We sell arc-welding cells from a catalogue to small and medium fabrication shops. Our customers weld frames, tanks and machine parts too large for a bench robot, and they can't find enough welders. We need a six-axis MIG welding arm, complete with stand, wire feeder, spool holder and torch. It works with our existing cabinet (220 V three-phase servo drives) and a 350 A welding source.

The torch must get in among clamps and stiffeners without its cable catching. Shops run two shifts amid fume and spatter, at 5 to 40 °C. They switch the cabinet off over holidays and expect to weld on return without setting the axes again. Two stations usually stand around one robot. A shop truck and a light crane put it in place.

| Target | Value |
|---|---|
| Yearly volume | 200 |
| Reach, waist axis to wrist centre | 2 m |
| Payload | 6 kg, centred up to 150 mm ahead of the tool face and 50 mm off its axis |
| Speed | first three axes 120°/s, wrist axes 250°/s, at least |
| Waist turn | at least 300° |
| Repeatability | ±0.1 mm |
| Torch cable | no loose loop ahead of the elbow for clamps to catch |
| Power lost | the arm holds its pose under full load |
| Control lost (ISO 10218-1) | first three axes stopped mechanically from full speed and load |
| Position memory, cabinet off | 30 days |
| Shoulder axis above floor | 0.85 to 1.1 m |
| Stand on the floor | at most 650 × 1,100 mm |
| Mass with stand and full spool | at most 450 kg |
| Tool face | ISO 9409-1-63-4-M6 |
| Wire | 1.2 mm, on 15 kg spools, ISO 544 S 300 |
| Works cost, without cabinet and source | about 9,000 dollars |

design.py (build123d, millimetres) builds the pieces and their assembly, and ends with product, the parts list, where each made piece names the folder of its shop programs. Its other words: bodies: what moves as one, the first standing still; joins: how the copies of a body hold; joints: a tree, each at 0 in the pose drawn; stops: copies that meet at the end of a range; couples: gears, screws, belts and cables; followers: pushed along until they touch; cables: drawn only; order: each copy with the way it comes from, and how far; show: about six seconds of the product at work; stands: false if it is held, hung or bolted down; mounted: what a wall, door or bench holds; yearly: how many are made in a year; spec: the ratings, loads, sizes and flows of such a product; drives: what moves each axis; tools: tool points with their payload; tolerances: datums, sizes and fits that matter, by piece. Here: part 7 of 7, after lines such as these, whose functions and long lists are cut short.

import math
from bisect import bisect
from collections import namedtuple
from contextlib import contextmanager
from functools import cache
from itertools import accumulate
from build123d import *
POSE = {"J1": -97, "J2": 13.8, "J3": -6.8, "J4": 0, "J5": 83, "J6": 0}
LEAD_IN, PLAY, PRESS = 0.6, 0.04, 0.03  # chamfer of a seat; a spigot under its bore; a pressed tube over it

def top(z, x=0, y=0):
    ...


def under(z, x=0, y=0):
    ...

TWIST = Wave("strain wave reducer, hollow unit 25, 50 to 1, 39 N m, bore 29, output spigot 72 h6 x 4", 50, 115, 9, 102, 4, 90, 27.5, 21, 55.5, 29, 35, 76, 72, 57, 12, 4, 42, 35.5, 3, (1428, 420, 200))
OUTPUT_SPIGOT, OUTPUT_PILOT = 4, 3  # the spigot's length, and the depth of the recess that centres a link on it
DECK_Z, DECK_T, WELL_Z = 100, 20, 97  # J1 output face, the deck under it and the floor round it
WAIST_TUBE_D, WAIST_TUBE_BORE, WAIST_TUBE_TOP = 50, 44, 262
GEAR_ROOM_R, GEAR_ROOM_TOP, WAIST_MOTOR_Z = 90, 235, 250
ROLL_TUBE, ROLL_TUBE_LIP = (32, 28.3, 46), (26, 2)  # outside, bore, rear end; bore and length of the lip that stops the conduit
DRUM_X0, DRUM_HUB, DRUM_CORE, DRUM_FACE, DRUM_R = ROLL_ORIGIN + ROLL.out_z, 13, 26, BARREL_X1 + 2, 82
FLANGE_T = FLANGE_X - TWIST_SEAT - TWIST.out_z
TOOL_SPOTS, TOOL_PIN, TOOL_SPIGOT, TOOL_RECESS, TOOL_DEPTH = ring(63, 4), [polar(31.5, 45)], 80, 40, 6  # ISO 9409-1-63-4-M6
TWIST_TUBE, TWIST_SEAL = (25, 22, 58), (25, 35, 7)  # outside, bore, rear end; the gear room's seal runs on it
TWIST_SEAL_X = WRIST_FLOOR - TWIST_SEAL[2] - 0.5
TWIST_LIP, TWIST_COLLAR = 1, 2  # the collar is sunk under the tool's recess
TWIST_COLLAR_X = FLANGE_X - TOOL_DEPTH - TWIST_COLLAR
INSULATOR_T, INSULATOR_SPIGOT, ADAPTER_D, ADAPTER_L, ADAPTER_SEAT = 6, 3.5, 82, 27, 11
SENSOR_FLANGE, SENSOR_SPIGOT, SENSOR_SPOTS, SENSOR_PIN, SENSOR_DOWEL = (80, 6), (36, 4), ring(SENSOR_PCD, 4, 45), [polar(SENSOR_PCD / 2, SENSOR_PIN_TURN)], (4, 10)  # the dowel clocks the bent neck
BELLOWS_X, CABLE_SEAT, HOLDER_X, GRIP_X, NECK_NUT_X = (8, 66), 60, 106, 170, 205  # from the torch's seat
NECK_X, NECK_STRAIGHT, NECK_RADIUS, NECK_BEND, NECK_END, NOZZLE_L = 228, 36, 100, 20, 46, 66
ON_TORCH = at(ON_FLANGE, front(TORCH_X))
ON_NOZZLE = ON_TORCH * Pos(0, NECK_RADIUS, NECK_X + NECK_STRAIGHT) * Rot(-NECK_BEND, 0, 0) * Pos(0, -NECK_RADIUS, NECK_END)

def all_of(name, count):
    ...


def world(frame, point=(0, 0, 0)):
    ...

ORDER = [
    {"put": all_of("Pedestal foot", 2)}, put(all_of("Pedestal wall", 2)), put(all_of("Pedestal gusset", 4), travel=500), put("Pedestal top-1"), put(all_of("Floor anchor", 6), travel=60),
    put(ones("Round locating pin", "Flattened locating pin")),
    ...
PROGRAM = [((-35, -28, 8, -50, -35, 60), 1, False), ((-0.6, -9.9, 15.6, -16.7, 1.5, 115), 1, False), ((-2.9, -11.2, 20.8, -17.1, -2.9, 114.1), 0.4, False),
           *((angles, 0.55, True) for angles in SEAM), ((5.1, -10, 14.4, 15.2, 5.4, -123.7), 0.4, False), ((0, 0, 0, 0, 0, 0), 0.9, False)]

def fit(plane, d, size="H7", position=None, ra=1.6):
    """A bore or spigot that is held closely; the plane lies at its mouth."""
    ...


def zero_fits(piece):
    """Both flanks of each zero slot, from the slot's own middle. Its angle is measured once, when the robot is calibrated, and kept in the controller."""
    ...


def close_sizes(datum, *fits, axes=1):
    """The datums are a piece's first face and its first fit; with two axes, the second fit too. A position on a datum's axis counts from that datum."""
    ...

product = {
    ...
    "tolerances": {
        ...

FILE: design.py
        "Tool flange": close_sizes((TOOL_RECESS / 2 + 3, 0, FLANGE_T), fit(top(FLANGE_T), TOOL_RECESS), fit(top(FLANGE_T), TOOL_SPIGOT, "h8"), fit(top(FLANGE_T, *TOOL_PIN[0]), 6),
                                   fit(under(-OUTPUT_PILOT), TWIST.spigot, position=0.03), fit(top(FLANGE_T - TOOL_DEPTH - TWIST_COLLAR), TWIST_TUBE[0], position=0.03), *zero_fits("Tool flange")),
        "Torch adapter": close_sizes((SENSOR_SPIGOT[0] / 2 + 3, 0, ADAPTER_L), fit(top(ADAPTER_L), SENSOR_SPIGOT[0])),
        "Waist tube": close_sizes((WAIST_TUBE_D / 2 + 2, 0, 0), fit(under(0), WAIST_TUBE_D + 2 * PRESS, "js6"), fit(under(GEAR_ROOM_TOP - DECK_Z + DECK_T), WAIST_TUBE_D - 0.1, "js8", ra=0.8)),
        "Roll tube": close_sizes((ROLL_TUBE[0] / 2 + 2, 0, DRUM_X0 + DRUM_HUB), fit(top(DRUM_X0 + DRUM_HUB), ROLL_TUBE[0] + 2 * PRESS, "js6")),
        "Twist tube": close_sizes((TWIST_TUBE[0] / 2 + 2, 0, TWIST_COLLAR_X), fit(top(TWIST_COLLAR_X), TWIST_TUBE[0] + 2 * PRESS, "js6"), fit(under(TWIST_SEAL_X), TWIST_TUBE[0] - 0.1, "js8", ra=0.8)),
    },
    "order": ORDER,
    "show": [{"move": dict(zip(POSE, angles)), "seconds": seconds, "steady": steady} for angles, seconds, steady in PROGRAM],
    "stands": False,
    "mounted": all_of("Pedestal foot", 2) + all_of("Floor anchor", 6),
    "spec": {"grams": 400000, "mates": [["Tool flange-1", "PCD 63"]],
             # The gas comes by hose to the feeder's valve and on through the torch cable; only the torch's part of its way is listed
             "flows": [{"of": "shielding gas", "bar": 0.2, "in": world(ON_TORCH, (0, 0, CABLE_SEAT + 3)), "out": world(ON_NOZZLE, (5.5, 0, NOZZLE_L - 5)), "bore": 2}]},
}
